Hand-over after the visit to the parcel and parts store

The customer moves cartons between stores and packing benches all day, and has too few people to push carts. They want an autonomous cart robot: a self-driving base that carries a fixed goods cage and an operator console at standing height. We expect 50 a year.

**Load**
- 150 kg in all, on two levels: 900 N on the lower, 600 N on the upper.
- Fourteen cartons of 510 × 236 × 118 mm, loaded by hand from either long side. Nothing may slide out on the way.

**Size and mass**
- At most 1,050 mm long, 720 mm wide and 1,550 mm high, over everything that sticks out.
- 90 kg empty, as staff must push it aside when it is off.

**Driving**
- 1 m/s on straights, and a full turn on the spot in a 1,250 mm aisle.
- Ramps of 4%, bevelled door sills 8 mm high, and old floors where one corner of the cart can stand 8 mm high or low. It must keep its grip there, empty or full.
- Dry indoor use, 5 to 35 °C.

**Power**
- 51.2 V, 130 W on average, 8 hours on a charge.
- It backs onto the customer's existing docks. These have two sprung contacts on the centre line, 76 and 98 mm above the floor, 10 A, each pressing with 20 N.

**People**
- ISO 3691-4 applies. It must see people whichever way it drives, and be stopped by hand from the console and from both sides.
- Empty and braked, it must not tip under 200 N forward at the top of the cage, or 200 N rearward on the console.

**Our side**
We have the usual shop of a small vehicle and equipment builder: sheet-metal work, welding, machining, printing and assembly. Outside firms do castings, mouldings, extrusions, coatings, heat treatment, circuit boards and cable sets.

---

**What the loads ask for**

Two cases pull against each other. Full, the robot must put enough weight on its driven wheels to climb and brake. Empty, it is light and tall, and a person leans on it with 200 N. I expect about 100 kg empty, so 250 kg full. On a 4% ramp with 2% rolling resistance, 2,460 N of weight needs 148 N of thrust. Braking at 0.9 m/s² needs 251 × 0.9 = 226 N.

The cartons set the cage. They lie across it, 510 mm long, so I want at least 530 mm between the gates. Posts of 19 mm tube at x ±277 leave 535 mm.

**Where the driven wheels go**

Driven wheels at one end with casters at the other would be simplest. But the robot then turns about that end: the far corner sweeps a radius of about 0.83 m, a circle of 1.65 m. With the driven wheels in the middle and a caster at each corner, the circle is about 1.07 m. That fits the aisle, so I have six wheels.

Six wheels on a rigid frame don't share the weight. On a floor that is 8 mm out of true, a driven wheel can hang. Sprung driven wheels are the usual cure. To get 615 N on the pair when full, the springs push up with the same 615 N when empty. About the rear casters, the empty weight holds the nose down with 990 × 0.402 = 398 N·m. The springs take 615 × 0.367 = 226 N·m of that, and 200 N at the console's top edge needs 244 N·m. The nose lifts. Softer springs of 420 N would just hold it, but then braking needs a friction of 0.54 with any full load, with perhaps 0.6 to be had.

So I use levers and no springs. On each side a bogie carries the driven wheel ahead of its pivot and the rear caster behind it. Both front casters sit on a pendulum axle. The body stands on three points, and statics alone share the load: about a quarter goes to the driven wheels, empty or evenly loaded. Full, I estimate 615 N on the pair, so braking at 0.9 m/s² asks for a friction of 0.37.

The bogie pivots lie far aft, 222 mm behind the driven axle. The front casters then carry about 440 N empty, which holds the nose down with 440 × 0.542 = 238 N·m about the pivots. The console push makes 200 × 0.997 = 199 N·m on the stop button, and 200 × 1.094 = 219 N·m at the top edge. The pivots are 125 mm high, so that braking in forward travel presses the driven wheels down. In reverse it does the opposite.

**Drives and pivots**

Each driven wheel has a 200 W servo motor with a brake and a 20:1 planetary gearbox, in line with the wheel. The two motors end 8 mm apart in the middle, which sets the 480 mm track. The ramp needs 148 × 0.075 / 2 = 5.6 N·m a wheel, against 11 N·m rated. At 1 m/s the motor turns at about 2,550 rpm, against 3,000 rated and 3,500 at most. The spring brakes hold 2 × 20 / 0.075 = 533 N at the floor. The gearbox's own taper roller bearings, good for 3 kN, carry the wheel, which sees about 410 N standing with the full load 190 mm behind the driven axle.

The bogie is a 9.5 mm steel arm on a 16 mm pin, in two flanged bushes at the ends of a 110 mm boss. Polyurethane buffers end its swing at ±3°. The front axle rocks ±1.5° on a 20 mm pin. Its casters touch the floor 74 mm behind that pin's boss, so the pin also takes a moment: 1,745 N × 0.074 = 129 N·m with the load forward and braking. Glides near the axle's ends pass knocks on a caster into the frame. The casters are only 80 mm high, because they move under the floor of the scanner gaps. Braking with the load forward, a front one carries about 875 N of its 980 N, as long as the axle is off its buffers.

**Frame and covers**

At 50 a year I want no tooling, so the frame is S355 sheet and plate, laser cut, bent, slotted together and welded. A folded tub 290 mm wide is spine and battery bay in one. The pivot holes are reamed in line after welding, since weld pull would spoil them. Deck, hatch and covers are 5052 aluminium. The console shells are printed in PA12.

**Seeing all round**

One scanner in front would leave it blind in reverse. Two scanners at diagonal corners look out through a gap between the covers, 244° each. Two short-range sensors at the other corners look into the wedges that remain. There is a stop button on the console and one on each side.

**The cage**

One gate a side would be 767 mm wide and block the aisle when open. Two leaves of 380 mm take half of that. They shut against the shelf's edge, and a spring bolt passes through an eye on the shelf and pins both.

The pushes set the cage's height of 1,230 mm. With cage and console 150 mm higher there would be more hand room over the lower cartons. But 200 N forward at the top would then make 274 N·m against 288, and the tail's rise uses up those 5%. Rearward, the console's top edge would lift the nose at 196 N. So the shelf lies at 640 mm, about 40 mm are left between the highest of the lower cartons and the bolt's eye, and the console's middle is 1,128 mm up.

Two bent hoops of stainless tube stand in sockets in the frame's end beams. Two bearers, 34 × 3 mm on edge, carry the shelf. With 300 N spread over 813 mm each sees 30 N·m, or 52 MPa. An aluminium box mast carries the console. It is screwed to the front beam's web, where a gap in the flange lets the web give as the cage sways. I estimate less than 8 mm of sway at the shelf under 200 N, still to be tested.

**Power and leads**

The pack is 51.2 V and 21 Ah. It drops in through the hatch between two chocks, and no lead crosses it. Each motor's phase and encoder leads cross an open bay in free arches, and its other two hang in an S under the electronics tray, so the bogie can swing. The console's leads run down inside the mast to couplers at its foot, so they can be finished and tested on the bench. At the back, two copper bars on an acetal block face the dock. The block stands on spacers from the steel rear plate, which takes the contacts' push.

**Building and servicing it**

The frame is welded, reamed, tapped and coated. Each bogie slides in from the side with its tail down, swings up and gets its pin. The axle rises from below and its pin goes in from the front. Then come casters, floor electrics, scanners, leads and deck. The cage is built on the deck one hoop at a time, so only two posts enter their sockets at once. Covers follow, then tray and battery through the hatch, and the gates last. Tray and battery come out the same way, and a driven wheel comes off from the side once the skirt is off.

**Check against the brief**

Four changes asked for below, the wheels further apart, higher side stops, a larger pack and the radio's lead moved in, aren't in the model that follows, and they hold up the release.

- Payload 150 kg, 900 N below and 600 N above: met, if a full load keeps its centre less than 200 mm behind the driven axle. The hatch sees 900 × 0.29 / 8 = 33 N·m, or 12 MPa.
- Fourteen cartons, from both sides, held in: met, as the widest gap in a gate is 114 mm and a carton's smallest side 118.
- Size: met. 644 mm wide and 1,230 high. The body is about 902 mm long, and 940 with the radio's lead, which loops out behind the deck.
- 90 kg empty: missed. The pieces add up to about 101 kg, most of it frame and cage. It can still be pushed when off: a hold-to-run button under the console frees the brakes, as long as the isolator is on and the pack has charge. For all other cases a hand pack of 51.2 V and 1.5 Ah comes in the box, though it isn't in the parts list yet. With the isolator and the power button off, it plugs into the charging socket and feeds the same release, for 1.5 / 0.6 = 2.5 hours. Would the customer accept 101 kg, and about 2 kg more with the larger pack asked for below? At 90 kg only 883 × 0.285 = 252 N·m would stand against the forward push, which makes 244 N·m, and the tail's rise would use up those 3%.
- 1 m/s: met, 1.2 m/s on straights. Loaded curves are planned at 0.5 m/s, as the inner driven wheel loses weight.
- Turn in 1,250 mm: met, 1,070 mm.
- Ramp of 4%: met uphill, at a friction of 0.24 with an even load and about 0.36 with all of it in the front half. Downhill, the braking is still to be measured.
- Floor 8 mm out of true: met, about 10 mm with the front casters turned inward.
- Bevelled sill of 8 mm: to be tested, taken rolling. A square 10 mm step needs a ramp strip.
- 8 hours: 1,075 Wh / 130 W = 8.3 h on paper, with almost no reserve for ageing. The 130 W is to be tested. Aged to 80%, the usual end of life, the pack gives only 6.6 h, so one of 1,040 / 0.8 = 1,300 Wh must take its place.
- Docks: bars at 76 and 98 mm, as asked, with a 15 A fuse for the 10 A. But the radio's lead loops out 40 mm behind them, where a dock or wall can crush it, so it must be laid inside the deck's edge.
- Dry indoor use at 5 to 35 °C: to be tested for heat under the hatch.
- Stopped by hand from the console and both sides: met at the console, 1,122 mm up. The side buttons are only 168 mm up, where ISO 13850 recommends 0.6 to 1.7 m, so they must move up onto the cage.
- Seeing people both ways: to be tested. A strip up to 72 mm deep along each skirt stays unseen, so from a standstill no part of the robot may reach 0.3 m/s in under three seconds, as scanner makers ask, and the safety controller stops the robot if one does.
- ISO 3691-4: to be assessed. The scanner fields get their length from the braking, still to be measured, down a 4% ramp with all the load in the front half, which is below 0.9 m/s². The safety controller keeps reversing below 0.3 m/s.
- 200 N rearward on the console: on the stop button 238 N·m stand against 199, with an estimated caster load. The console's top edge, 1,219 mm up, stands 238 / 1.094 = 218 N. 200 N forward at the cage top: 990 × 0.285 = 282 N·m stand against 200 × 1.22 = 244. The tail first rises by about 2°, until the bogies meet their buffers. That brings the weight about 10 mm forward and the push 25 mm up, and leaves 990 × 0.275 = 272 N·m against 200 × 1.245 = 249. Both to be tested.

One weak spot I don't accept: sideways, the empty robot stands only about 154 to 171 N at the cage top. The wheels must stand further apart, within the 76 mm of width still free, which adds up to 990 × 0.038 / 1.22 = 31 N; the risk assessment has to say how far, and bogies, pivot cheeks and front axle have to be laid out anew for it.

Other weak spots stay open. Until a buffer touches, only the bogies hold the body upright, so an off-centre load can lean it 1.5°; from what offset, and what a front caster then carries, has to be worked out. With all the load in the front half, the driven wheels carry only a sixth of the weight. Braking at 0.9 m/s² then needs a friction of about 0.56, and down a 4% ramp the robot can't brake that hard, so with a load it goes down ramps at 0.5 m/s. If the measured braking is too weak even for that, the bogie pivots must move forward, as far as the push on the console allows. The thin cage rods can bend if someone pulls on one, so staff must move the robot by its tubes or console, and thicker rods or a second tie have to be worked out.

design.py (build123d, millimetres) builds the pieces and their assembly, and ends with product, the parts list, where each made piece names the folder of its shop programs. Its other words: bodies: what moves as one, the first standing still; joins: how the copies of a body hold; joints: a tree, each at 0 in the pose drawn; stops: copies that meet at the end of a range; couples: gears, screws, belts and cables; rolls: how it runs on the floor; cables: drawn only; order: each copy with the way it comes from, and how far; show: about six seconds of the product at work; along: threaded on before the wire is fixed; carries: the load of its use; yearly: how many are made in a year; spec: the ratings, loads, sizes and flows of such a product; drives: what moves each axis; tools: tool points with their payload. Part 1 of 4:

FILE: design.py
"""Cage-carrying mobile robot: two drive wheels on bogies, four casters, a gated two-tier cage and a console mast.

The front (console end) is toward -y; +x is the robot's left.
"""
from math import atan2, cos, degrees, hypot, radians, sin, tan

from build123d import *


# ---------------------------------------------------------------- stock and screws
COVER_T, BRACKET_T, FRAME_T, DECK_T, PLATE_T, ARM_T = 1.9, 2.28, 3.04, 4.76, 6.35, 9.53
SHELF_T = TRAY_T = COVER_T
THIN_R, FRAME_R = 2, 4  # inside radii of bends
EDGE_BREAK = 0.3  # chamfer on the cut edges that a hand meets; it is milled but not drawn
BOARD_T = 1.6
CLEAR = {3: 3.4, 4: 4.5, 5: 5.5, 6: 6.6, 8: 9}
COVER_HOLE = 4  # for M3, with room for the welded frame's scatter
CLINCH = {3: (4.2, 6.3, 1.5), 5: (6.4, 8.7, 2), 6: (8.7, 11, 4)}  # hole, body and height of self-clinching nuts
RIVET_NUT_D, RIVET_NUT_L, RIVET_NUT_HEAD = 7, 10, 8  # M5, as set
PITCH = {3: 0.5, 4: 0.7, 5: 0.8, 6: 1, 8: 1.25, 12: 1.75}
PANEL_D, PANEL_HOLE = 22, 22.3  # IEC 60947-5-1 panel hole

# ---------------------------------------------------------------- covers
SIDE_X, END_Y, CORNER_R = 300, 420, 35
SIDE_IN, END_IN = SIDE_X - COVER_T, END_Y - COVER_T
SKIRT_Z, FRAME_TOP, SEAM = 48, 200, 1
DECK_Z = FRAME_TOP + DECK_T
GAP_Z0, GAP_Z1, GAP_X, GAP_Y = 100, 146, 160, 235  # scanner gap at each corner
GAP_MID = (GAP_Z0 + GAP_Z1) / 2
SIDE_ARCH, END_ARCH = (125, 205, 68), (115, 138, 55)  # half width at the top, at the foot, height
PAD_T, PAD_H, PAD_RISE, PAD_SCREW_X = 6, 47, 51, 186
UPPER_PAD, LOWER_PAD = (172, 321), (151, 238)  # where a pad ends in x and in y
LINER_ANGLE, LINER_U, LINER_V = 37, 380, (16, 233)  # normal, distance and ends of the slanted wall
LINER_SCREWS_V = (46, 210)
END_SCREW_X = 142
SIDE_SCREW_Y, SKIRT_SCREWS_Z, FASCIA_SCREW_Z = 180, (84, 132), 157
LIGHT_Z, LIGHT_L, LIGHT_H, SIDE_LIGHTS_Y = 186, 210, 14, (-182, 61)
LENS_L, LENS_H, LENS_T, LENS_BOSS, LENS_POCKET, LIGHT_STUD, LIGHT_PLUG = 240, 20, 5.5, 2.5, (208, 12, 3), 113, (-85, -3)
SIDE_STOP_Y, SIDE_STOP_Z = 256, 168
CAMERA_Z, CAMERA_FACE, CAMERA_BODY, CAMERA_STUD = 131, (56, 22), (62, 26, 24), 42
BUTTONS_X, BUTTON_Z, CHARGE_SOCKET = (20, -20), 129, (85, 110)  # power and reset, on the rear skirt
CONTACT_L, CONTACT_H, CONTACT_T, CONTACTS_Z, CONTACT_SCREW = 70, 12.7, 9.525, (76, 98), 22
INSULATOR, INSULATOR_SCREW, INSULATOR_SPACER, CONTACTS_MID = (104, 50, 8), (45, 18), 25, sum(CONTACTS_Z) / 2
TERMINAL_SLOT, TERMINAL_T, TERMINAL_REACH, TERMINAL_L = (22, 12), 0.8, 9, 12
VENTS_X, VENT_Z, VENT_H = range(-109, -60, 8), 100, 48

# ---------------------------------------------------------------- frame
BELLY_Z, TUB_X, TUB_Y, TUB_FLANGE = 27, 145, 378, 178
FLOOR_Z, WEB_Y = BELLY_Z + FRAME_T, TUB_Y + FRAME_T
BULKHEAD_Y, GEAR_WAY_X = 160, 125
TAB, TAB_PLAY = 20, 0.2  # tabs in slots locate the plates for welding
SLOT = {thickness: (TAB + TAB_PLAY, thickness + TAB_PLAY) for thickness in (FRAME_T, PLATE_T)}
BULKHEAD_TAB_X, OUTRIGGER_TABS_Z, CORNER_TABS_Y, BEAM_TAB, FOOT_TAB = 60, (70, 130), (352, 220), 12, (14, 5)
TUB_WINDOWS = [(-350, -190, 109, 181, 15), (-135, -65, 139, 181, 12), (65, 135, 139, 181, 12), (246, 282, 109, 181, 12), (318, 354, 109, 181, 12)]  # from y, to y, from z, to z, radius
OUTRIGGER_Y, OUTRIGGER_END, OUTRIGGER_STEP, OUTRIGGER_NOTCH = BULKHEAD_Y + FRAME_T, BULKHEAD_Y + 30, 166, (30, 152)
WAY_X, WAY_Z, WAY_D = 165, 160, 25  # leads from the front run outside the tub, clear of the battery; their plugs pass these holes
BEAM_Z, BEAM_X, BEAM_Y = GAP_Z1 + 4, 295, 413
BEAM_MID, KEYHOLE, KEYHOLE_SLIT = (BEAM_Z + FRAME_TOP) / 2, (85, 402), 6
COUPLER, COUPLER_DEPTH, COUPLER_X, COUPLER_Z, COUPLER_SCREWS = (36, 16, 16), 12, 105, 168, [(-10, 13), (10, 13)]  # the console's leads plug in beside the mast's foot
WING_X, BRACKET_X, BRACKET_END = 172, 120, 198
BUMPER_H, BUMPER_X, BUMPER_Y, BUMPER_R = 46, SIDE_IN - 0.5, END_IN - 0.5, CORNER_R - COVER_T - 0.5 - FRAME_T
RAIL, RAIL_WALL, RAIL_L, RAIL_Z = 25.4, 4.763, 26, 117
HATCH_X, HATCH_Y, HATCH_SEAM, HATCH_SEAL, HATCH_GRIP, GRIP_CUP = 166, 372, 2.2, 3, (0, 340), (76, 48, 22)
HATCH_SCREWS = [(sx * 157, y) for sx in (-1, 1) for y in (-330, -110, 110, 330)]
HATCH_SINK = 11.2  # ISO 10642 M5
SILL_SCREWS_X, SILL_SCREW_HOLE = (-215, -105, 105, 215), 7.5
FAN_AT, FAN, FAN_T, FAN_HOLES, GUARD_T = (-85, 100), 60, 15, 50, 2  # as seen from behind
ISOLATOR_AT, ISOLATOR_SCREW = (85, 56), 22

# ---------------------------------------------------------------- casters
FRONT_CASTER, REAR_CASTER = (217, 342), (212, 345)
CASTER_H, CASTER_D, CASTER_W, TRAIL = 80, 65, 25, 22  # they are low, so that they rise and fall under the floor of the scanner gap
CORNER_Z, CASTER_ROOM = 90, 4  # underside of a corner's plate, and its gap round the caster's pad
CASTER_PLATE, CASTER_PLATE_T, CASTER_HOLES, CASTER_RACE = 60, 4, 48, 50
CASTER_TOP, PAD_TOP = CORNER_Z + PLATE_T, CASTER_H + PLATE_T
CASTER_PAD_NOSE, TAIL_TAB_Y, TAIL_Y = 295, 320, 340

# ---------------------------------------------------------------- drive
# On each side a bogie carries the drive wheel and the rear caster, and a pendulum axle carries both front casters.
# All six wheels so stay on the floor over a sill, a twist or a ramp's foot, and the drive wheels take about a quarter of the weight, empty or evenly loaded.
# The body stands on three points: the axle's pin and the bogies' two pivots. These two lie behind the centre of a full load in the rear half, and far enough aft
# that the front casters stay down under 200 N on the console, and under all that the drives and brakes can put through the tyres.
WHEEL_D, WHEEL_W, TRACK, RATIO = 150, 40, 480, 20
AXLE_Z = WHEEL_D / 2
HUB_D, HUB_RIM, HUB_WEB, HUB_BOSS, CROWN = 138, 126, 10, 42, 0.5
HUB_X = (TRACK - WHEEL_W) / 2
PIVOT, SWING = (222, 125), 3  # y and z; it lies high, so that braking presses the drive wheels down as the load leans off them
ARM_X, ARM_NOSE, ARM_FOOT, ARM_WAIST, ARM_EYE, ARM_TAB = 198, -42, 35, 112, 29, 30
ARM_MID = ARM_X + ARM_T / 2
GEAR_D, GEAR_L, GEAR_ADAPTER, GEAR_FLANGE, GEAR_PILOT, GEAR_SNOUT, GEAR_PCD, GEAR_THREAD = 60, 82, 30, 14, 50, 16, 70, 12  # 60 mm planetary frame
SHAFT_D, SHAFT_COLLAR, SHAFT_THREAD = 20, 25, 19
MOTOR_X, MOTOR_L, BRAKE_L, ENCODER_L, MOTOR_PILOT, MOTOR_PCD, MOTOR_FLANGE, MOTOR_SHAFT, MOTOR_KEY = ARM_X - GEAR_L, 66, 28, 18, 50, 70, 8, 14, 5  # 60 mm servo flange
OUTLET_Y, OUTLETS = 42, (30, MOTOR_L + BRAKE_L / 2, MOTOR_L + BRAKE_L + ENCODER_L / 2)  # power, brake and encoder leads, behind the flange
KEY_W, KEY_L, KEY_SEAT, KEY_WAY = 6, 32, 3.5, 12.8  # DIN 6885
END_WASHER_D = 30
SIDE_PLATE_X, SIDE_PLATE_Y, CHEEK_Y, CHEEK_Z = 264, (-170, 322), 242, (101, 150)  # a pin's two cheeks are the doubler and the side plate
SIDE_PLATE_TAIL, SIDE_PLATE_WINDOW = 152, (244, 278, 160, 188, 6)
PIN_D, PIN_PLAY, PIN_X, PIN_L, PIN_SLOT, PIN_FLAT, PIN_THREAD = 16, 0.03, 140, 138, 3.175, 5, 12
PIN_KEEPER, PIN_KEEPER_SCREW = (40, 16), 13
PIN_KEEPER_X, PIN_KEEPER_Z = SIDE_PLATE_X + DECK_T, PIVOT[1] + PIN_FLAT + 0.1 + PIN_KEEPER[1] / 2
BUSH_D, BUSH_L, BUSH_FLANGE, MOUTH = 18, 17, (24, 1), 0.4
BOSS_D, BOSS_SPIGOT, BOSS_L = 28.575, 26, 110
BOSS_X = (TUB_X + PLATE_T + SIDE_PLATE_X - BOSS_L) / 2
BRIDGE_W, BRIDGE_Z, BRIDGES_Y, BUFFER_D, BUFFER_H = 30, 171, (0, 300), 25, 30
HUMPS_Z = [PIVOT[1] + (BRIDGE_Z - BUFFER_H - PIVOT[1]) * cos(radians(SWING)) - (abs(y - PIVOT[0]) + BUFFER_D / 2) * sin(radians(SWING)) for y in BRIDGES_Y]  # where the arm meets a buffer
DROOP_PAD, DROOP_PAD_T, DROOP_PAD_Y = (8, 40), 2, -15  # 90 Shore A; a hanging drive lands on it with its gearbox, and its motor stays clear of the tub

# ---------------------------------------------------------------- front axle
# It rocks on a pin between the front plate and a cheek, which lies on two horns of the tub's walls; its arms reach back beside the tub to the casters.
AXLE_PIN_Z, AXLE_SWING, AXLE_ROOM = 53, 1.5, 26
AXLE_Y, AXLE_CHEEK_Y = WEB_Y + AXLE_ROOM / 2, WEB_Y + AXLE_ROOM
AXLE_TUBE, AXLE_WALL, AXLE_L, AXLE_LAND, AXLE_VENT = (19.05, 38.1), 3.175, 319, 2, 10
AXLE_ARM_X, AXLE_ARM_Z, AXLE_ARM_KNEE = (AXLE_L + ARM_T) / 2, 57, 362  # behind its knee an arm lies above the sweep of the caster's wheel
AXLE_BOSS_D, AXLE_BOSS_SPIGOT, AXLE_BOSS_L = 34.925, 30 - TAB_PLAY, 22
AXLE_BUSH_D, AXLE_BUSH_L, AXLE_BUSH_FLANGE = 23, 10, (30, 1.5)
AXLE_PIN_D, AXLE_PIN_Y, AXLE_PIN_L, AXLE_PIN_FLAT, AXLE_PIN_THREAD = 20, 376, 41.5, 7, 8
AXLE_KEEPER_Y, AXLE_KEEPER_Z = AXLE_CHEEK_Y + DECK_T, AXLE_PIN_Z + AXLE_PIN_FLAT + 0.1 + PIN_KEEPER[1] / 2
AXLE_CHEEK_Z, AXLE_CHEEK_EAR, HORN_Z = (31, 99), (128, 116), (80, GAP_MID + TAB / 2)
GLIDE_X, GLIDE_HEAD, GLIDE_STEM = 137, (16, 3), (8, 6)  # a knock on a caster goes through these into the tub's walls, and not through the pin
AXLE_BUFFER_X, AXLE_BUFFER_Y, AXLE_BUFFER_D, AXLE_BUFFER_H = 167, 296, 20, 10
AXLE_TAIL_Z = AXLE_PIN_Z + (CORNER_Z - AXLE_BUFFER_H - AXLE_PIN_Z) / cos(radians(AXLE_SWING)) - (AXLE_L / 2 + ARM_T) * tan(radians(AXLE_SWING))  # where an arm meets its buffer

# ---------------------------------------------------------------- scanners
SCANNER_X, SCANNER_Y, SCANNER_HEAD, SCANNER_TOP = 270, 390, 42, 144
SCANNER_SPACER, SCANNER_POSTS, SCANNER_SCREW = 16, [(-32, -15), (15, 32)], 12
SCANNER_Z, SCANNER_OUTLET, SCANNER_LEADS, SCANNER_LEAD_Z = CORNER_Z - SCANNER_SPACER, 26, (4, -3), 82
SENSOR_V, SENSOR_HEAD = 174, (28, 16)  # a small scanner in the wall of each of the other two gaps
SENSOR_BODY, SENSOR_SCREW = (30, 42, 20), 16

# ---------------------------------------------------------------- electrics
BATTERY, BATTERY_Y, MAT_T, STRAP_W, STRAP_FOOT = (226, 203, 128), -(TUB_Y + OUTRIGGER_Y) / 2, 3, 30, 25
STRAPS_Y, BATTERY_GRIP = (BATTERY_Y - 50, BATTERY_Y + 50), (120, 64, 32)
BATTERY_TOP, BATTERY_PLUGS = FLOOR_Z + MAT_T + BATTERY[2], (-80, -59, 60)
STRAP_STUD_X = BATTERY[0] / 2 + 15
FOAM, FOAM_T, FOAM_FITTED, FOAM_X = 25, 4, 2.8, 95
CHOCK, CHOCK_T, CHOCK_LEAD, CHOCK_Z = (120, 40), 5.5, 4.5, 90  # they guide the battery down, with 0.5 of play at each end, and end below its plugs
MOUNT_D, MOUNT_H, MOUNT_X, MOUNTS_Y = 15, 10, 123, (-70, 140)
MOUNTS = [(side * MOUNT_X, y) for side in (1, -1) for y in MOUNTS_Y]
TRAY_X, TRAY_Y, TRAY_LIP = 134, (-78, 154), 12  # it leaves the drivers' bay open; no unit lies under it
TRAY_Z = RAIL_Z + MOUNT_H + TRAY_T
EAR, EAR_T, PLUG_H = 10, 2, 6
UNITS = {  # length, width, height, sockets, and places as x, y, z, angle
    "Driver": (100, 60, 32, 5, [(-66, -126, FLOOR_Z, 0), (66, -112, FLOOR_Z, 180)]),  # each stands across the bay from its motor
    "Contactor": (54, 44, 46, 3, [(27, y, FLOOR_Z, -90) for y in (279, 203)]),
    "Precharge resistor": (40, 16, 16, 2, [(-12, 334, FLOOR_Z, 0)]),
    "Shunt regulator": (66, 46, 28, 4, [(94, 189, FLOOR_Z, 0)]),
    "Converter": (66, 46, 28, 3, [(94, y, FLOOR_Z, 0) for y in (237, 285, 333)]),
    "Fuse holder": (56, 26, 24, 2, [(-76, -62, TRAY_Z, 180)]),
    "Computer": (108, 96, 34, 5, [(68, -10, TRAY_Z, -90)]),
    "Network switch": (84, 44, 24, 6, [(-78, -20, TRAY_Z, 0)]),
    "Speaker": (40, 40, 20, 1, [(-98, 32, TRAY_Z, 0)]),
    "Inertial sensor": (24, 24, 12, 1, [(-50, 32, TRAY_Z, 90)]),
    "Safety controller": (108, 70, 32, 18, [(-62, 98, TRAY_Z, 0)]),
}
GROMMET_D, DECK_GROMMET_D, MAST_GROMMET_D, FOOT_GROMMET_D = 16, 20, 30, 12  # grommets are split, and go in after the leads
STANDOFF_D, STANDOFF_L = 4.2, 10
INTERFACE_BOARD, INTERFACE_AT = (112, 92), (61, 104, TRAY_Z - TRAY_T + STANDOFF_L)
POWER_BOARD, POWER_AT, POWER_ANGLE = (150, 140), (-68, 243, BELLY_Z + STANDOFF_L), 90
BOARD_INSET = 5
INTERFACE_PLUGS = {"supply": (-38, 38), "fan": (-18, 38), "rear light": (-2, 38), "reset": (14, 38), "power link": (32, 38), "left lights": (49, 14), "safety": (-49, 8),
                   "right lights": (-49, -14), "front light": (49, -14), "sensor": (-35, -38), "right driver": (-17.5, -38), "battery": (0, -38), "computer": (17.5, -38), "left driver": (35, -38)}
POWER_PLUGS = {"battery": (-48, 56), "charger": (-10, 62), "socket": (14, 62), "drives": (-48, -38), "24 V": (65, -14), "12 V": (65, 4), "5 V": (65, 22),
               "power button": (42, 62), "link": (60, 48), "right stop": (-50, -62), "left stop": (-32, -62), "release": (-12, -62),
               "right brake": (12, -62), "left brake": (30, -62), "safety": (52, -62)}
POWER_FUSES, FUSE_PEG = {"drives": (-44, -14.5), "charger": (-10, 45), "socket": (14, 45)}, 2.4
RADIO, RADIO_AT, RADIO_HOLE = (62, 38, 48), (234, 352), (190, 356)

# ---------------------------------------------------------------- cage
TUBE_D, TUBE_BEND, ROD_D = 19.05, 40, 6.35
POST_WALL, GATE_WALL = 2.1, 1.5
POST_X, POST_Y, CAGE_Z, POST_HOLE = 277, 397, 1220, 19.5  # a higher cage tips under 200 N at its top
POST_CHAMFER, SOCKET_MOUTH = 0.8, 21.5
END_ROD_X, SILL_X, SILL_Y, SILL_HOLE = 159, (43, 294), (376, 416), 19.2
MIDDLE_ROD_X = END_ROD_X / 3  # two more rods close the rear, where no mast stands
SILL_Z = DECK_Z + FRAME_T
BAR_Y, BAR_Z, BAR_H = POST_Y + TUBE_D / 2, 619.5, 27
LUG_L, LUG_SCREW_X = 32, 250
LUG_X = POST_X - 9
ROD_LUG_H, ROD_LUG_REACH, ROD_PACKER = 37, 21, (14, 27)  # every rod is tied at mid-height
SHELF_X, SHELF_Y, SHELF_Z, SHELF_LIP = 267.4, 377, 640, 25
SHELF_HOLES = (230, 340)  # four holes by which it is screwed down on the mill and hung up for coating
BEARER_X, BEARER_TAB, BEARER_SCREW_X = 200, 30, 181
GATE_Y0, GATE_Y1, GATE_Z = 13, 374, 237  # centres of a leaf's tubes
GATE_W, GATE_JOINT = GATE_Y1 - GATE_Y0, 0.25
BAND_Z, BAND_H = 646.5, 37
BAND_X = POST_X + TUBE_D / 2 + FRAME_T
HINGE_OUT, HINGES_Z, HINGE_D, HINGE_L, HINGE_PIN, GATE_SWING = 12.5, (400, 1060), 12, 30, (7, 20), 193
HINGE_X, HINGE_Y = POST_X + HINGE_OUT, (POST_Y + GATE_Y1) / 2
HINGE_REACH = hypot(HINGE_OUT, POST_Y - HINGE_Y) - TUBE_D / 2
HINGE_ANGLE = degrees(atan2(POST_Y - HINGE_Y, -HINGE_OUT))
BOLT_Y, BOLT_PLATE, BOLT_SCREW, BOLT_D, BOLT_RISE, BOLT_THROW = 62, (80, 32, 2), (30, 11), 8, 7, 38
EYE_Z, EYE_SLOT, EYE_WALL = 600, (12, 9.5), 4.5
MAST_W, MAST_D, MAST_WALL, MAST_Z = 82.55, 25.4, 3.175, (156, 1208)
MAST_Y = -WEB_Y - MAST_D / 2
MAST_GAP, MAST_GAP_Z, NUT_EDGE = 170, FRAME_TOP - 8, 9  # the gap in a beam's upper flange, and from its edge to an M6 clinch nut
MAST_FOOT_X, MAST_FOOT_Z = 14, (BEAM_MID - 10.5, MAST_GAP_Z - NUT_EDGE)
MAST_FOOT = [(sx * MAST_FOOT_X, z) for sx in (-1, 1) for z in MAST_FOOT_Z]
MAST_BAR_SCREW, MAST_SLIT = MIDDLE_ROD_X - ROD_LUG_REACH, 7.938
MAST_KEYHOLE_Z, MAST_LEAD_X = 163, 23  # the leads come down outside the foot screws, and leave level with the lower pair

# ---------------------------------------------------------------- console
CONSOLE_W, CONSOLE_H, CONSOLE_D, CONSOLE_R, CONSOLE_Z = 275, 182, 45, 14, 1128
CONSOLE_WALL, CONSOLE_BACK, CONSOLE_PLATE = 3, 9, 5
WINDOW, WINDOW_X, CONSOLE_STOP = (140, 84), -35, (82, -6)
SCREEN, SCREEN_SCREW = (164, 100, 12), (70, 57)  # 6.2 inch module
SHELL_SCREW, CONSOLE_SCREW, CONSOLE_CABLE = (122, 73), (27, 60), -55
SHELL_HOLE = 4.8  # ISO 273 coarse for M4, with room for the scatter of two printed shells
STOP_RIBS, RIB_Z, CONSOLE_LEAD = (22, 21), 14, 23
RELEASE_Z = 26  # the brake release lies under the console, where a hand grips it to move the robot
SHROUD_D, SHROUD_H, SHROUD_T, STOP_HEADS, STOP_TRAVEL = 72, 24, 2, (40, 30), 4

CARTON = (510, 236, 118)


# ================================================================ sketches and places
UP = (Align.CENTER, Align.CENTER, Align.MIN)
DOWN = (Align.CENTER, Align.CENTER, Align.MAX)


def outline(*corners):
    """A polygon; a corner's third number rounds it."""
    with BuildSketch() as sketch:
        Polygon(*[corner[:2] for corner in corners], align=None)
        for x, y, *radius in corners:
            if radius:
                fillet(sketch.vertices().sort_by_distance((x, y, 0))[0], radius[0])
    return sketch.sketch


def symmetric(*corners):
    """An outline from its half at +x."""
    return outline(*corners, *[(-x, *rest) for x, *rest in reversed(corners)])


def folded(points, thickness, radius):
    """The section of a folded sheet: the points run along one face, with the metal on their left."""
    points = [Vector(*point) for point in points]
    ways = [(b - a).normalized() for a, b in zip(points, points[1:])]
    near, far = [], []
    for point, before, after in zip(points, ways[:1] + ways, ways + ways[-1:]):
        other = point + Vector(0, 0, thickness).cross(before + after) / (1 + before.dot(after))
        turn = before.cross(after).Z
        radii = [(), ()] if abs(turn) < 1e-6 else [(radius + thickness,), (radius,)][::1 if turn > 0 else -1]
        near.append((point.X, point.Y, *radii[0]))
        far.append((other.X, other.Y, *radii[1]))
    return outline(*near, *reversed(far))


def block(x0, x1, y0, y1, radius=None):
    return outline(*[(x, y, radius) if radius else (x, y) for x, y in ((x0, y0), (x1, y0), (x1, y1), (x0, y1))])


def four(x, y):
    return [(sx * x, sy * y) for sx in (-1, 1) for sy in (-1, 1)]


def ring_of_four(diameter):
    return four(diameter / 2 * cos(radians(45)), diameter / 2 * sin(radians(45)))


def facing(point, way):
    return Plane(origin=point, z_dir=way).location


def across_y(y):
    """The upright plane at y, with x to the right and z up."""
    return Plane.XZ.offset(-y)


def unit_places(name):
    return [Location((x, y, z), angle) for x, y, z, angle in UNITS[name][4]]


def ears(name):
    """Where a boxed unit's screws stand."""
    return [tuple((place * Pos(side * (UNITS[name][0] + EAR) / 2, 0)).position) for place in unit_places(name) for side in (-1, 1)]


def board_holes(size, place=Location()):
    return [tuple((place * Pos(spot)).position)[:2] for spot in four(size[0] / 2 - BOARD_INSET, size[1] / 2 - BOARD_INSET)]


POWER, INTERFACE = Location(POWER_AT, POWER_ANGLE), Location(INTERFACE_AT)
FLOOR_UNITS = [name for name, unit in UNITS.items() if unit[4][0][2] == FLOOR_Z]
TRAY_UNITS = [name for name in UNITS if name not in FLOOR_UNITS]
STRAP_FEET = [(side * STRAP_STUD_X, y) for y in STRAPS_Y for side in (-1, 1)]
LINER_WALL = Plane.YZ.rotated((0, 0, LINER_ANGLE))  # x along the slanted wall, y up, z out of the corner


# ================================================================ frame
def make_tub():
    top = FRAME_TOP - FRAME_T
    with BuildPart() as tub:
        section = folded([(-TUB_FLANGE, top), (-TUB_X, top), (-TUB_X, BELLY_Z), (TUB_X, BELLY_Z), (TUB_X, top), (TUB_FLANGE, top)], FRAME_T, FRAME_R)
        extrude(Plane.XZ * section, amount=TUB_Y, both=True)
        for z, height in ((GAP_MID, TAB), (BEAM_MID, BEAM_TAB)):  # tabs for the end plates and beams
            with Locations(*[(x, y, z) for x, y in four(TUB_X - FRAME_T / 2, TUB_Y)]):
                Box(FRAME_T, 2 * FRAME_T, height)
        horn = outline((-TUB_Y, HORN_Z[0]), (-TUB_Y, HORN_Z[1]), (-WEB_Y, HORN_Z[1]), (-AXLE_CHEEK_Y, AXLE_CHEEK_EAR[1]), (-AXLE_CHEEK_Y, CORNER_Z), (-AXLE_KEEPER_Y, CORNER_Z), (-AXLE_KEEPER_Y, HORN_Z[0]))
        for side in (-1, 1):  # the horns pass the front plate, and carry the axle's cheek
            extrude(Plane.YZ.offset(side * (TUB_X - FRAME_T / 2)) * horn, amount=FRAME_T / 2, both=True)
        with BuildSketch(Plane.YZ):
            for window in TUB_WINDOWS:
                add(block(*window))
            with Locations(*[(side * (BULKHEAD_Y + FRAME_T / 2), z) for side in (-1, 1) for z in OUTRIGGER_TABS_Z]):
                Rectangle(*SLOT[FRAME_T], rotation=90)
            with Locations(*[(y, CORNER_Z + PLATE_T / 2) for y in (CORNER_TABS_Y[0], -CORNER_TABS_Y[0], -CORNER_TABS_Y[1])], *[(y, BRIDGE_Z + PLATE_T / 2) for y in BRIDGES_Y]):
                Rectangle(*SLOT[PLATE_T])
            with Locations(PIVOT):  # reamed in line with both cheeks after welding
                Circle(PIN_D / 2)
        extrude(amount=TUB_FLANGE, both=True, mode=Mode.SUBTRACT)
        with BuildSketch(), Locations(*four(BULKHEAD_TAB_X, BULKHEAD_Y + FRAME_T / 2)):
            Rectangle(*SLOT[FRAME_T])
        extrude(amount=FLOOR_Z, mode=Mode.SUBTRACT)
        for side in (-1, 1):  # the gearmotors pass here
            extrude(Plane.YZ.offset(side * TUB_X) * block(-56, 44, 0, 124, 12), amount=TUB_X - GEAR_WAY_X, both=True, mode=Mode.SUBTRACT)
        with Locations(Plane.XY.offset(FRAME_TOP)), Locations(*HATCH_SCREWS):
            Hole(CLINCH[5][0] / 2, FRAME_T)
        with Locations(Plane.XY.offset(FLOOR_Z)):
            with Locations(*STRAP_FEET):
                Hole(5 / 2, FRAME_T)
            with Locations(*[ear[:2] for name in FLOOR_UNITS for ear in ears(name)]):
                Hole(3 / 2, FRAME_T)
            with Locations(*board_holes(POWER_BOARD, POWER)):
                Hole(STANDOFF_D / 2, FRAME_T)
    return tub.part


def make_bulkhead():
    inside = TUB_X - FRAME_T
    with BuildPart() as bulkhead:
        with BuildSketch():
            add(symmetric((inside - 6, FLOOR_Z), (inside, FLOOR_Z + 6), (inside, FRAME_TOP - 1)))
            add(block(-128, 128, 134, 190, 8), mode=Mode.SUBTRACT)
            with Locations((0, 66)), GridLocations(90, 0, 3, 1):
                RectangleRounded(70, 44, 10, mode=Mode.SUBTRACT)
            with Locations((0, FLOOR_Z)), GridLocations(2 * BULKHEAD_TAB_X, 0, 2, 1):
                Rectangle(TAB, 2 * FRAME_T)
        extrude(amount=FRAME_T)
    return bulkhead.part


def make_outrigger(mirrored=False):
    """It carries the bulkhead on outside the tub, to the side plate, the deck and the side covers; at the rear the bogie swings in its notch."""
    under, step, (notch, notch_z) = FRAME_TOP - FRAME_T, TUB_FLANGE + 0.5, OUTRIGGER_NOTCH
    with BuildPart() as outrigger:
        extrude(folded([(TUB_X, BULKHEAD_Y), (SIDE_IN, BULKHEAD_Y), (SIDE_IN, OUTRIGGER_END)], FRAME_T, FRAME_R), amount=FRAME_TOP)
        shape = outline((TUB_X, SKIRT_Z), (274, SKIRT_Z), (284, 72), (SIDE_X, 72), (SIDE_X, OUTRIGGER_STEP), (SIDE_PLATE_X, OUTRIGGER_STEP), (SIDE_PLATE_X, FRAME_TOP), (step, FRAME_TOP),
                        (step, under), (TUB_X + 5, under), (TUB_X, under - 5))
        extrude(Plane.XZ * shape, amount=END_Y, both=True, mode=Mode.INTERSECT)
        with Locations(*[(TUB_X, BULKHEAD_Y + FRAME_T / 2, z) for z in OUTRIGGER_TABS_Z]):
            Box(2 * FRAME_T, FRAME_T, TAB)
        with BuildSketch(across_y(BULKHEAD_Y)):
            add(block(ARM_MID - notch / 2, ARM_MID + notch / 2, 0, notch_z, 8))
            with Locations((WAY_X, WAY_Z)):
                Circle(WAY_D / 2)
        extrude(amount=FRAME_T, both=True, mode=Mode.SUBTRACT)
        with Locations(Plane.YZ.offset(SIDE_IN)), Locations(*[(SIDE_SCREW_Y, z) for z in (*SKIRT_SCREWS_Z, FASCIA_SCREW_Z)]):
            Hole(3 / 2, FRAME_T)
        if mirrored:
            mirror(about=Plane.YZ, mode=Mode.REPLACE)
    return outrigger.part


def make_doubler():
    """The inner cheek of a pivot pin, on the tub's wall. Like the side plate and the arm, it is drawn with x to the rear and y up."""
    with BuildPart() as doubler:
        with BuildSketch():
            add(outline((OUTRIGGER_Y, CHEEK_Z[0]), (CHEEK_Y, CHEEK_Z[0], 10), (CHEEK_Y, CHEEK_Z[1], 10), (OUTRIGGER_Y + 20, CHEEK_Z[1], 10), (OUTRIGGER_Y, CHEEK_Z[1] - 12)))
            with Locations(PIVOT):
                Circle(PIN_D / 2, mode=Mode.SUBTRACT)
        extrude(amount=PLATE_T / 2, both=True)
    return doubler.part


def make_side_plate():
    """It lies on the steps of both outriggers, under the deck; its leg stands on the corner plate, and is the outer cheek of the pivot pin."""
    front, rear = SIDE_PLATE_Y
    with BuildPart() as plate:
        with BuildSketch():
            add(outline((front, OUTRIGGER_STEP), (OUTRIGGER_Y, OUTRIGGER_STEP), (OUTRIGGER_Y, CASTER_TOP), (CHEEK_Y, CASTER_TOP), (CHEEK_Y, SIDE_PLATE_TAIL, 8), (rear, SIDE_PLATE_TAIL, 14),
                        (rear, FRAME_TOP), (front, FRAME_TOP)))
            add(block(*SIDE_PLATE_WINDOW), mode=Mode.SUBTRACT)  # leads of the side lights and the stop button
            with Locations(*[(y, BRIDGE_Z + PLATE_T / 2) for y in BRIDGES_Y]):
                Rectangle(*SLOT[PLATE_T], mode=Mode.SUBTRACT)
            with Locations(PIVOT):
                Circle(PIN_D / 2, mode=Mode.SUBTRACT)
            with Locations((PIVOT[0], PIN_KEEPER_Z)), GridLocations(2 * PIN_KEEPER_SCREW, 0, 2, 1):
                Circle(5 / 2, mode=Mode.SUBTRACT)
        extrude(amount=DECK_T / 2, both=True)
    return plate.part


def make_bridge():
    """It spans from the tub to the side plate, and holds a buffer over the arm."""
    with BuildPart() as bridge:
        with BuildSketch():
            add(block(TUB_X, SIDE_PLATE_X, -BRIDGE_W / 2, BRIDGE_W / 2))
            add(block(TUB_X - FRAME_T, SIDE_PLATE_X + DECK_T, -TAB / 2, TAB / 2))
            with Locations((ARM_MID, 0)):
                Circle(6 / 2, mode=Mode.SUBTRACT)
        extrude(amount=PLATE_T)
    return bridge.part


def end_plate():
    top = BEAM_Z + 1.2  # it reaches up to the round of the beam
    with BuildSketch() as plate:
        add(symmetric((TUB_X, BELLY_Z), (TUB_X, CASTER_TOP), (WING_X, CASTER_TOP), (WING_X, top)))
        with Locations(*[(side * x, GAP_MID) for side in (-1, 1) for x in (TUB_X - FRAME_T / 2, BRACKET_X + FRAME_T / 2)]):
            Rectangle(*SLOT[FRAME_T], rotation=90, mode=Mode.SUBTRACT)
    return plate.sketch


def make_front_plate():
    """Like the rear plate, it is drawn as seen from outside."""
    with BuildPart() as plate:
        with BuildSketch():
            add(end_plate())
            with Locations((0, sum(HORN_Z) / 2)), GridLocations(2 * TUB_X - FRAME_T, 0, 2, 1):
                Rectangle(FRAME_T + TAB_PLAY, HORN_Z[1] - HORN_Z[0] + TAB_PLAY, mode=Mode.SUBTRACT)
            with Locations((0, AXLE_PIN_Z)):  # reamed in line with the axle's cheek after welding
                Circle(AXLE_PIN_D / 2, mode=Mode.SUBTRACT)
        extrude(amount=FRAME_T)
    return plate.part


def make_rear_plate():
    with BuildPart() as plate:
        with BuildSketch():
            add(end_plate())
            add(outline((-32, 64, 8), (32, 64, 8), (32, 116, 4), (46, 116, 6), (46, 140, 6), (-46, 140, 6), (-46, 116, 6), (-32, 116, 4)), mode=Mode.SUBTRACT)  # leads of the contacts and buttons
            with Locations(CHARGE_SOCKET):
                Circle(WAY_D / 2, mode=Mode.SUBTRACT)
            with Locations((0, CONTACTS_MID)), Locations(*four(*INSULATOR_SCREW)):
                Circle(4 / 2, mode=Mode.SUBTRACT)
            with Locations(FAN_AT):
                for x in range(-24, 25, 8):  # finger guard
                    with Locations((x, 0)):
                        SlotOverall(54 - x * x / 20, 5, rotation=90, mode=Mode.SUBTRACT)
                with GridLocations(FAN_HOLES, FAN_HOLES, 2, 2):
                    Circle(3 / 2, mode=Mode.SUBTRACT)
            with Locations(ISOLATOR_AT):
                Circle(16, mode=Mode.SUBTRACT)
                with GridLocations(2 * ISOLATOR_SCREW, 0, 2, 1):
                    Circle(CLEAR[4] / 2, mode=Mode.SUBTRACT)
        extrude(amount=FRAME_T)
    return plate.part


def make_end_beam():
    """A channel whose two flanges are the sockets of the cage posts; the mast stands in the gap of the upper one, where the web gives as the cage sways."""
    with BuildPart() as beam:
        section = folded([(BEAM_Y, FRAME_TOP), (TUB_Y, FRAME_TOP), (TUB_Y, BEAM_Z), (BEAM_Y, BEAM_Z)], FRAME_T, FRAME_R)
        extrude(Plane.YZ * section, amount=BEAM_X, both=True)
        extrude(symmetric((BEAM_X, TUB_Y), (BEAM_X, BEAM_Y, 24)), amount=FRAME_TOP, mode=Mode.INTERSECT)
        extrude(across_y(POST_Y) * block(-MAST_GAP / 2, MAST_GAP / 2, MAST_GAP_Z, FRAME_TOP + 20, 0.8), amount=30, both=True, mode=Mode.SUBTRACT)
        with Locations(Plane.XY.offset(FRAME_TOP)):
            with Locations(*[(side * POST_X, POST_Y) for side in (-1, 1)]):
                CounterSinkHole(POST_HOLE / 2, SOCKET_MOUTH / 2, counter_sink_angle=90)
            with Locations(*[(x, POST_Y) for x in SILL_SCREWS_X]):
                Hole(CLINCH[6][0] / 2, FRAME_T)
        with Locations(across_y(TUB_Y)):
            with Locations((0, BEAM_MID)), GridLocations(2 * WAY_X, 0, 2, 1):
                Hole(WAY_D / 2, FRAME_T)
            with Locations(*MAST_FOOT):
                Hole(CLINCH[6][0] / 2, FRAME_T)
            with Locations((0, COUPLER_Z)), GridLocations(2 * COUPLER_X, 0, 2, 1), Locations(*COUPLER_SCREWS):
                Hole(3 / 2, FRAME_T)
        with BuildSketch(Plane.XY.offset(BEAM_Z)), Locations((-KEYHOLE[0], KEYHOLE[1])):  # the camera's lead is laid in through the slit
            Circle(GROMMET_D / 2)
            Rectangle(KEYHOLE_SLIT, GROMMET_D, align=(Align.CENTER, Align.MIN))
        extrude(amount=FRAME_T, mode=Mode.SUBTRACT)
        with BuildSketch(across_y(TUB_Y)), Locations((0, BEAM_MID)), GridLocations(2 * TUB_X - FRAME_T, 0, 2, 1):
            Rectangle(FRAME_T + TAB_PLAY, BEAM_TAB + TAB_PLAY)
        extrude(amount=FRAME_T, both=True, mode=Mode.SUBTRACT)
    return beam.part


def corner_plan(tabs, *inner):
    """A plate that fills a corner out to the bumper bar, with the slots of the liner's brackets and the scanner's seat."""
    x, y = BUMPER_X - FRAME_T, BUMPER_Y - FRAME_T
    with BuildSketch() as plan:
        add(outline(*inner, (x - 5, OUTRIGGER_Y), (x, OUTRIGGER_Y + 5), (x, y, BUMPER_R), (TUB_X, y)))
        with Locations(*[(TUB_X, tab) for tab in tabs]):
            Rectangle(2 * FRAME_T, TAB)
        with Locations(Rot(0, 0, LINER_ANGLE)), Locations(*[(LINER_U - COVER_T - DECK_T / 2, v) for v in LINER_SCREWS_V]):
            Rectangle(DECK_T + TAB_PLAY, FOOT_TAB[0] + TAB_PLAY, mode=Mode.SUBTRACT)
        with Locations((SCANNER_X, SCANNER_Y)):
            SlotCenterPoint((20, 20), (0, 0), SCANNER_HEAD + 3, mode=Mode.SUBTRACT)
            with Locations(*[(x, -y) for x, y in SCANNER_POSTS]):
                Circle(4 / 2, mode=Mode.SUBTRACT)
    return plan.sketch


def make_caster_shelf():
    """At the front, the axle's caster rises and falls inside it; the bar between its windows holds the axle's buffer."""
    (x, y), room = FRONT_CASTER, CASTER_PLATE / 2 + CASTER_ROOM
    with BuildPart() as shelf:
        with BuildSketch():
            add(corner_plan(CORNER_TABS_Y, (TUB_X, OUTRIGGER_Y)))
            add(block(157, 252, 176, 268, 15), mode=Mode.SUBTRACT)
            add(block(AXLE_L / 2 - CASTER_ROOM, x + room, y - room, y + room, 10), mode=Mode.SUBTRACT)
        extrude(amount=PLATE_T / 2, both=True)
        with Locations((AXLE_BUFFER_X, AXLE_BUFFER_Y)):
            Hole(6 / 2)
    return shelf.part


def make_corner_plate():
    """At the rear, the bogie's caster rises and falls inside it."""
    (x, y), room = REAR_CASTER, CASTER_PLATE / 2 + CASTER_ROOM
    inner = [(TUB_X, 326), (x - room, 326, 6), (x - room, y + room + 1, 6), (x + room, y + room + 1, 8), (x + room, CHEEK_Y + 24, 10), (SIDE_PLATE_X, CHEEK_Y + 6, 10), (SIDE_PLATE_X, OUTRIGGER_Y)]
    with BuildPart() as plate:
        extrude(corner_plan(CORNER_TABS_Y[:1], *inner), amount=PLATE_T / 2, both=True)
    return plate.part


def make_bumper_bar():
    """It stands close behind the skirt and its lower pad, so that a knock goes into the frame."""
    with BuildPart() as bar:
        extrude(folded([(BUMPER_X, OUTRIGGER_END), (BUMPER_X, BUMPER_Y), (BRACKET_END, BUMPER_Y)], FRAME_T, BUMPER_R), amount=BUMPER_H / 2, both=True)
    return bar.part


def make_cover_bracket():
    reach, waist = PAD_RISE + 10, 20
    with BuildPart() as bracket:
        section = folded([(BRACKET_END, END_IN), (BRACKET_X, END_IN), (BRACKET_X, WEB_Y)], FRAME_T, FRAME_R)
        extrude(section, amount=reach, both=True)
        upper = [(BRACKET_X - 1, waist), (133, waist, 2), (133, reach, 4), (BRACKET_END, reach, 4), (BRACKET_END, 28, 4), (153, 28, 4)]
        extrude(Plane.XZ * outline(*upper, *[(x, -z, *r) for x, z, *r in reversed(upper)]), amount=END_Y, both=True, mode=Mode.INTERSECT)
        with Locations((BRACKET_X + FRAME_T / 2, WEB_Y)):
            Box(FRAME_T, 2 * FRAME_T, TAB)
        with Locations(across_y(END_IN)), Locations((END_SCREW_X, 0), *[(x, side * PAD_RISE) for x in (END_SCREW_X, PAD_SCREW_X) for side in (-1, 1)]):
            Hole(3 / 2, FRAME_T)
    return bracket.part


def make_liner_bracket():
    """A post on the corner's plate, behind each end of a liner."""
    foot = CASTER_TOP - GAP_MID
    with BuildPart() as bracket:
        with BuildSketch():
            add(symmetric((10, foot), (10, 10, 6)))
            with Locations((0, foot)):
                Rectangle(FOOT_TAB[0], 2 * FOOT_TAB[1])
        extrude(amount=DECK_T / 2, both=True)
        Hole(3 / 2)
    return bracket.part


RAIL_HOLE_Y = MOUNT_X - TUB_X + FRAME_T


def make_tray_rail():
    """A short angle on the tub's wall, under each rubber mount."""
    with BuildPart() as rail:
        section = outline((0, 0), (-RAIL, 0), (-RAIL, -RAIL_WALL), (-RAIL_WALL, -RAIL_WALL), (-RAIL_WALL, -RAIL), (0, -RAIL))
        extrude(Plane.YZ * section, amount=RAIL_L / 2, both=True)
        with Locations((0, RAIL_HOLE_Y)):
            Hole(4 / 2)
    return rail.part


def make_deck():
    """The rim of the load floor; the sills' screws hold it."""
    with BuildPart() as deck:
        with BuildSketch():
            RectangleRounded(2 * SIDE_X, 2 * END_Y, CORNER_R)
            RectangleRounded(2 * (HATCH_X + HATCH_SEAM), 2 * (HATCH_Y + HATCH_SEAM), 5 + HATCH_SEAM, mode=Mode.SUBTRACT)
            with Locations((0, MAST_Y)):
                RectangleRounded(MAST_W + 2, MAST_D + 2, 2, mode=Mode.SUBTRACT)
        extrude(amount=DECK_T)
        with Locations(*four(POST_X, POST_Y)):  # with room for the weld under each sill
            Hole(13)
        with Locations(*[(x, side * POST_Y) for x in SILL_SCREWS_X for side in (-1, 1)]):
            Hole(SILL_SCREW_HOLE / 2)
        with Locations(RADIO_HOLE):
            Hole(DECK_GROMMET_D / 2)
        with Locations(RADIO_AT), GridLocations(RADIO[0] - 20, 0, 2, 1):
            Hole(CLEAR[4] / 2)
    return deck.part

def make_hatch():
    """It lifts out through a gate, and opens the bays of the battery, the drivers, the tray and the power parts."""
    with BuildPart() as hatch:
        with BuildSketch():
            RectangleRounded(2 * HATCH_X, 2 * HATCH_Y, 5)
            with Locations(HATCH_GRIP):
                SlotOverall(60, 22, mode=Mode.SUBTRACT)
        extrude(amount=DECK_T)
        with Locations(Plane.XY.offset(DECK_T)), Locations(*HATCH_SCREWS):
            CounterSinkHole(CLEAR[5] / 2, HATCH_SINK / 2, counter_sink_angle=90)
    return hatch.part


def make_hatch_seal():
    """It is stuck round the hatch's edge, and squeezed in the seam."""
    with BuildPart() as seal:
        with BuildSketch():
            RectangleRounded(2 * (HATCH_X + HATCH_SEAL), 2 * (HATCH_Y + HATCH_SEAL), 5 + HATCH_SEAL)
            RectangleRounded(2 * HATCH_X, 2 * HATCH_Y, 5, mode=Mode.SUBTRACT)
        extrude(amount=4.5)
    return seal.part


def make_grip_cup():
    """Bonded under the hatch's hand slot, it shuts out spills and small parts."""
    length, width, depth = GRIP_CUP
    with BuildPart() as cup:
        with BuildSketch():
            RectangleRounded(length, width, 12)
        extrude(amount=-depth)
        fillet(cup.edges().group_by(Axis.Z)[0], 6)
        offset(amount=-2, openings=cup.faces().sort_by(Axis.Z)[-1])
        with BuildSketch():
            RectangleRounded(length + 10, width + 10, 17)
            RectangleRounded(length, width, 12, mode=Mode.SUBTRACT)
        extrude(amount=-2)
    return cup.part


# ================================================================ bogie
def make_arm():
    """Its two humps meet the buffers; its tail stands on the caster's pad."""
    (y, z), (front, rear), (nose, tail) = PIVOT, BRIDGES_Y, HUMPS_Z
    with BuildPart() as arm:
        with BuildSketch():
            add(outline((ARM_NOSE, ARM_FOOT, 12), (-ARM_NOSE - 4, ARM_FOOT, 20), (-ARM_NOSE + 30, ARM_WAIST - 44, 60), (y, z - ARM_EYE, 100), (CASTER_PAD_NOSE - 10, PAD_TOP, 40), (TAIL_Y, PAD_TOP),
                        (TAIL_Y, PAD_TOP + 18, 6), (rear + 17, tail, 6), (rear - 30, tail, 20), (y, z + ARM_EYE + 2, 50), (-ARM_NOSE + 10, ARM_WAIST, 30), (front + 17, nose, 6), (front - 27, nose, 6),
                        (ARM_NOSE, ARM_WAIST, 12)))
            add(block(TAIL_TAB_Y - ARM_TAB / 2, TAIL_TAB_Y + ARM_TAB / 2, PAD_TOP - FOOT_TAB[1], PAD_TOP))
            with Locations(PIVOT):
                Circle((BOSS_SPIGOT + TAB_PLAY) / 2, mode=Mode.SUBTRACT)
        extrude(amount=ARM_T / 2, both=True)
        with Locations((0, AXLE_Z)):  # bored after welding, parallel to the boss
            Hole(GEAR_PILOT / 2)
            with Locations(*ring_of_four(GEAR_PCD)):
                Hole(CLEAR[5] / 2)
        chamfer([edge for edge in arm.edges().filter_by(GeomType.CIRCLE) if edge.is_closed and abs(2 * edge.radius - GEAR_PILOT) < 0.01], MOUTH)
    return arm.part


def shouldered_boss(outside, spigot, bore, shoulder, length):
    """The seat of two bushes; the first three sizes are radii."""
    with BuildPart() as boss:
        revolve(Plane.XZ * outline((bore + MOUTH, 0), (outside, 0), (outside, shoulder), (spigot, shoulder), (spigot, length - 0.5), (spigot - 0.5, length), (bore + MOUTH, length),
                                   (bore, length - MOUTH), (bore, MOUTH)), Axis.Z)
    return boss.part


def make_pivot_boss():
    """Its shoulder is welded against the arm's inner face; z runs outward."""
    return shouldered_boss(BOSS_D / 2, BOSS_SPIGOT / 2, BUSH_D / 2, ARM_X - BOSS_X, BOSS_L)


def make_caster_pad():
    """The swivel's axis is at its origin; turned over, it fits the other side."""
    (x, y), half = REAR_CASTER, CASTER_PLATE / 2
    with BuildPart() as pad:
        with BuildSketch():
            add(block(-half, half, CASTER_PAD_NOSE - y, half, 6))
            with Locations((ARM_MID - x, TAIL_TAB_Y - y)):
                Rectangle(ARM_T + TAB_PLAY, ARM_TAB + TAB_PLAY, mode=Mode.SUBTRACT)
            with GridLocations(CASTER_HOLES, CASTER_HOLES, 2, 2):
                Circle(6 / 2, mode=Mode.SUBTRACT)
        extrude(amount=PLATE_T / 2, both=True)
    return pad.part


PIN_SLOT_Z = PIN_KEEPER_X + FRAME_T / 2 - PIN_X


def slotted_pin(d, length, flat, slot_z, thread_depth):
    """z runs outward and x up; the thread takes a puller."""
    r = (d - PIN_PLAY) / 2
    with BuildPart() as pin:
        revolve(Plane.XZ * outline((0, 0), (r - 1, 0), (r, 1), (r, length - 1), (r - 1, length), (0, length)), Axis.Z)
        with Locations((0, 0, length)):
            Hole(6 / 2, thread_depth)
        with Locations((flat, 0, slot_z)):
            Box(d, d, PIN_SLOT, align=(Align.MIN, Align.CENTER, Align.CENTER), mode=Mode.SUBTRACT)
    return pin.part


def make_pivot_pin():
    return slotted_pin(PIN_D, PIN_L, PIN_FLAT, PIN_SLOT_Z, PIN_THREAD)


def make_pin_keeper():
    """It lies in the pin's slot, so that the pin neither turns nor walks out."""
    with BuildPart() as keeper:
        with BuildSketch():
            RectangleRounded(*PIN_KEEPER, 3)
            with GridLocations(2 * PIN_KEEPER_SCREW, 0, 2, 1):
                Circle(CLEAR[5] / 2, mode=Mode.SUBTRACT)
        extrude(amount=FRAME_T)
    return keeper.part


def make_end_washer():
    with BuildPart() as washer:
        Cylinder(END_WASHER_D / 2, FRAME_T, align=UP)
        Hole(CLEAR[8] / 2)
    return washer.part


# ---------------------------------------------------------------- bought parts of the drive: z runs outward along the axle, x to the rear
def make_hub():
    r, boss, rim, near, far = SHAFT_D / 2, HUB_BOSS / 2, HUB_RIM / 2, (WHEEL_W - HUB_WEB) / 2, (WHEEL_W + HUB_WEB) / 2
    with BuildPart() as hub:
        revolve(Plane.XZ * outline((r + 0.5, 0), (boss, 0), (boss, near, 4), (rim, near, 4), (rim, 0), (HUB_D / 2, 0), (HUB_D / 2, WHEEL_W), (rim, WHEEL_W), (rim, far, 4), (boss, far, 4),
                                   (boss, WHEEL_W), (r, WHEEL_W), (r, 0.5)), Axis.Z)
        extrude(block(0, KEY_WAY, -KEY_W / 2, KEY_W / 2), amount=WHEEL_W, mode=Mode.SUBTRACT)
    return hub.part


def make_tread():
    edge = WHEEL_D / 2 - CROWN
    with BuildPart() as tread:
        revolve(Plane.XZ * outline((HUB_D / 2, 0), (edge, 0, 3), (WHEEL_D / 2, WHEEL_W / 2), (edge, WHEEL_W, 3), (HUB_D / 2, WHEEL_W)), Axis.Z)
    return tread.part


def make_ring(outside, bore, width):
    with BuildPart() as ring:
        Cylinder(outside / 2, width, align=UP)
        Hole(bore / 2)
    return ring.part


def make_gearbox_case():
    """The output flange's face is at z = 0; the snout holds the taper roller bearings that carry the wheel."""
    bore = SHAFT_COLLAR / 2 + 0.05
    with BuildPart() as case:
        for z, length in ((-GEAR_L, GEAR_ADAPTER), (-GEAR_FLANGE, GEAR_FLANGE)):
            with BuildSketch(Plane.XY.offset(z)):
                RectangleRounded(GEAR_D, GEAR_D, 6)
            extrude(amount=length)
        Cylinder(GEAR_D / 2, GEAR_L, align=DOWN)
        Cylinder(GEAR_PILOT / 2 - 0.01, GEAR_SNOUT, align=UP)
        chamfer(case.edges().sort_by(Axis.Z)[-1], 1)
        revolve(Plane.XZ * outline((0, -GEAR_L), (MOTOR_PILOT / 2, -GEAR_L), (MOTOR_PILOT / 2, 3.5 - GEAR_L), (11, 3.5 - GEAR_L), (11, 5.9 - GEAR_L), (13.05, 5.9 - GEAR_L), (13.05, -50), (25, -50), (25, -13),
                                   (bore, -13), (bore, GEAR_SNOUT), (0, GEAR_SNOUT)), Axis.Z, mode=Mode.SUBTRACT)
        with Locations(*ring_of_four(GEAR_PCD)):
            Hole(5 / 2, GEAR_THREAD)
        with Locations(Plane.XY.offset(-GEAR_L)), Locations(*ring_of_four(MOTOR_PCD)):
            Hole(5 / 2, 12)
    return case.part


def make_gearbox_sun():
    with BuildPart() as sun:
        revolve(Plane.XZ * outline((MOTOR_SHAFT / 2, 6 - GEAR_L), (13, 6 - GEAR_L), (13, -48), (5, -48), (5, -31), (0, -31), (0, -51), (MOTOR_SHAFT / 2, -51)), Axis.Z)
        extrude(Plane.XY.offset(-GEAR_L) * block(0, 9.3, -MOTOR_KEY / 2, MOTOR_KEY / 2), amount=30, mode=Mode.SUBTRACT)
    return sun.part


SHAFT_END = HUB_X + WHEEL_W - 0.5 - ARM_X


def make_gearbox_carrier():
    r, collar, shoulder = SHAFT_D / 2 - 0.01, SHAFT_COLLAR / 2, HUB_X - ARM_X
    with BuildPart() as carrier:
        revolve(Plane.XZ * outline((0, -30.5), (24, -30.5), (24, -13.2), (collar, -13.2), (collar, shoulder), (r, shoulder), (r, SHAFT_END - 1), (r - 1, SHAFT_END), (0, SHAFT_END)), Axis.Z)
        with BuildSketch(Plane.YZ.offset(SHAFT_D / 2 - KEY_SEAT)), Locations((0, shoulder + WHEEL_W / 2)):
            SlotOverall(KEY_L, KEY_W, rotation=90)
        extrude(amount=KEY_SEAT, mode=Mode.SUBTRACT)
        with Locations((0, 0, SHAFT_END)):
            Hole(8 / 2, SHAFT_THREAD)
    return carrier.part


def make_motor_stator():
    """The flange's face is at z = 0."""
    with BuildPart() as stator:
        with BuildSketch():
            RectangleRounded(GEAR_D, GEAR_D, 6)
        extrude(amount=-MOTOR_FLANGE)
        with BuildSketch():
            RegularPolygon(GEAR_D / 2, 8, major_radius=False, rotation=22.5)
        extrude(amount=-MOTOR_L)
        Cylinder(MOTOR_PILOT / 2 - 0.01, 3, align=UP)
        with Locations(facing((-OUTLET_Y, 0, -OUTLETS[0]), (1, 0, 0))):
            Cylinder(7, 14, align=UP)
        revolve(Plane.XZ * outline((0, 3), (7.05, 3), (7.05, -12), (16, -12), (16, 8 - MOTOR_L), (4.05, 8 - MOTOR_L), (4.05, -MOTOR_L), (0, -MOTOR_L)), Axis.Z, mode=Mode.SUBTRACT)
        with Locations(*ring_of_four(MOTOR_PCD)):
            Hole(CLEAR[5] / 2, MOTOR_FLANGE)
    return stator.part


def make_motor_rotor():
    tail = -MOTOR_L - BRAKE_L - 11
    with BuildPart() as rotor:
        revolve(Plane.XZ * outline((0, 30), (MOTOR_SHAFT / 2, 30), (MOTOR_SHAFT / 2, -12.2), (15.5, -12.2), (15.5, 8.2 - MOTOR_L), (4, 8.2 - MOTOR_L), (4, tail), (0, tail)), Axis.Z)
        with BuildSketch(Plane.YZ), Locations((0, 17)):
            SlotOverall(20, MOTOR_KEY - 0.02, rotation=90)
        extrude(amount=9)
    return rotor.part


def make_motor_end(diameter, length, depth, outlets):
    """The brake or the encoder, with the outlets of its leads: -1 to the front, 1 to the rear."""
    with BuildPart() as end:
        Cylinder(diameter / 2, length, align=DOWN)
        chamfer(end.edges().filter_by(GeomType.CIRCLE).sort_by(Axis.Z)[0], 2)
        with Locations(*[facing((way * OUTLET_Y, 0, -length / 2), (-way, 0, 0)) for way in outlets]):
            Cylinder(5, 22, align=UP)
        Hole(4.5, depth)
    return end.part


def make_key():
    with BuildPart() as key:
        with BuildSketch(Plane.YZ):
            SlotOverall(KEY_L - 0.1, KEY_W, rotation=90)
        extrude(amount=KEY_W)
    return key.part


def make_bush(pin, seat, length, flange):
    with BuildPart() as bush:
        Cylinder(flange[0] / 2, flange[1], align=UP)
        Cylinder(seat / 2 + 0.025, length, align=DOWN)
        Hole(pin / 2 + 0.01)
    return bush.part


def make_buffer(diameter, height, d, socket=0):
    with BuildPart() as buffer:
        Cylinder(diameter / 2, height, align=UP)
        Cylinder(d / 2, 1.5 * d, align=DOWN)
        if socket:
            with Locations((0, 0, height)):
                Hole(d / 2, socket)
    return buffer.part


def make_droop_pad():
    with BuildPart() as pad:
        with BuildSketch():
            RectangleRounded(*DROOP_PAD, 2)
        extrude(amount=DROOP_PAD_T)
    return pad.part


def make_caster_plate():
    with BuildPart() as plate:
        with BuildSketch():
            RectangleRounded(CASTER_PLATE, CASTER_PLATE, 6)
            with GridLocations(CASTER_HOLES, CASTER_HOLES, 2, 2):
                Circle(CLEAR[6] / 2, mode=Mode.SUBTRACT)
        extrude(amount=-CASTER_PLATE_T)
        revolve(Plane.XZ * outline((0, 0), (CASTER_RACE / 2, 0), (CASTER_RACE / 2, -9, 3), (6, -9), (6, -13.6), (10, -13.6), (10, -16), (0, -16)), Axis.Z)
    return plate.part


def make_caster_fork(height, diameter, trail):
    axle, inside = diameter / 2 - height, CASTER_W / 2 + 1
    with BuildPart() as fork:
        with Locations((0, 0, -9.1)):
            Cylinder(CASTER_RACE / 2, 4.4, align=DOWN)
        leg = outline((-16, -10), (18, -10), (trail + 13, axle - 12, 10), (trail - 14, axle - 12, 10), (-16, -20))
        for side in (-1, 1):
            extrude(Plane.YZ.offset(side * inside) * leg, amount=side * 3)
        with Locations(facing((0, trail, axle), (1, 0, 0))):
            Cylinder(5, 2 * inside + 6)
            Cylinder(8, 2 * inside + 9)
            Cylinder(8, CASTER_W + 0.4, mode=Mode.SUBTRACT)
            Cylinder(5, 2 * inside)
        Hole(6.05, 20)
    return fork.part


def make_caster_wheel(diameter):
    with BuildPart() as wheel:
        Cylinder(diameter / 2, CASTER_W)
        fillet(wheel.edges().filter_by(GeomType.CIRCLE), 6)
        Hole(5.05)
    return wheel.part
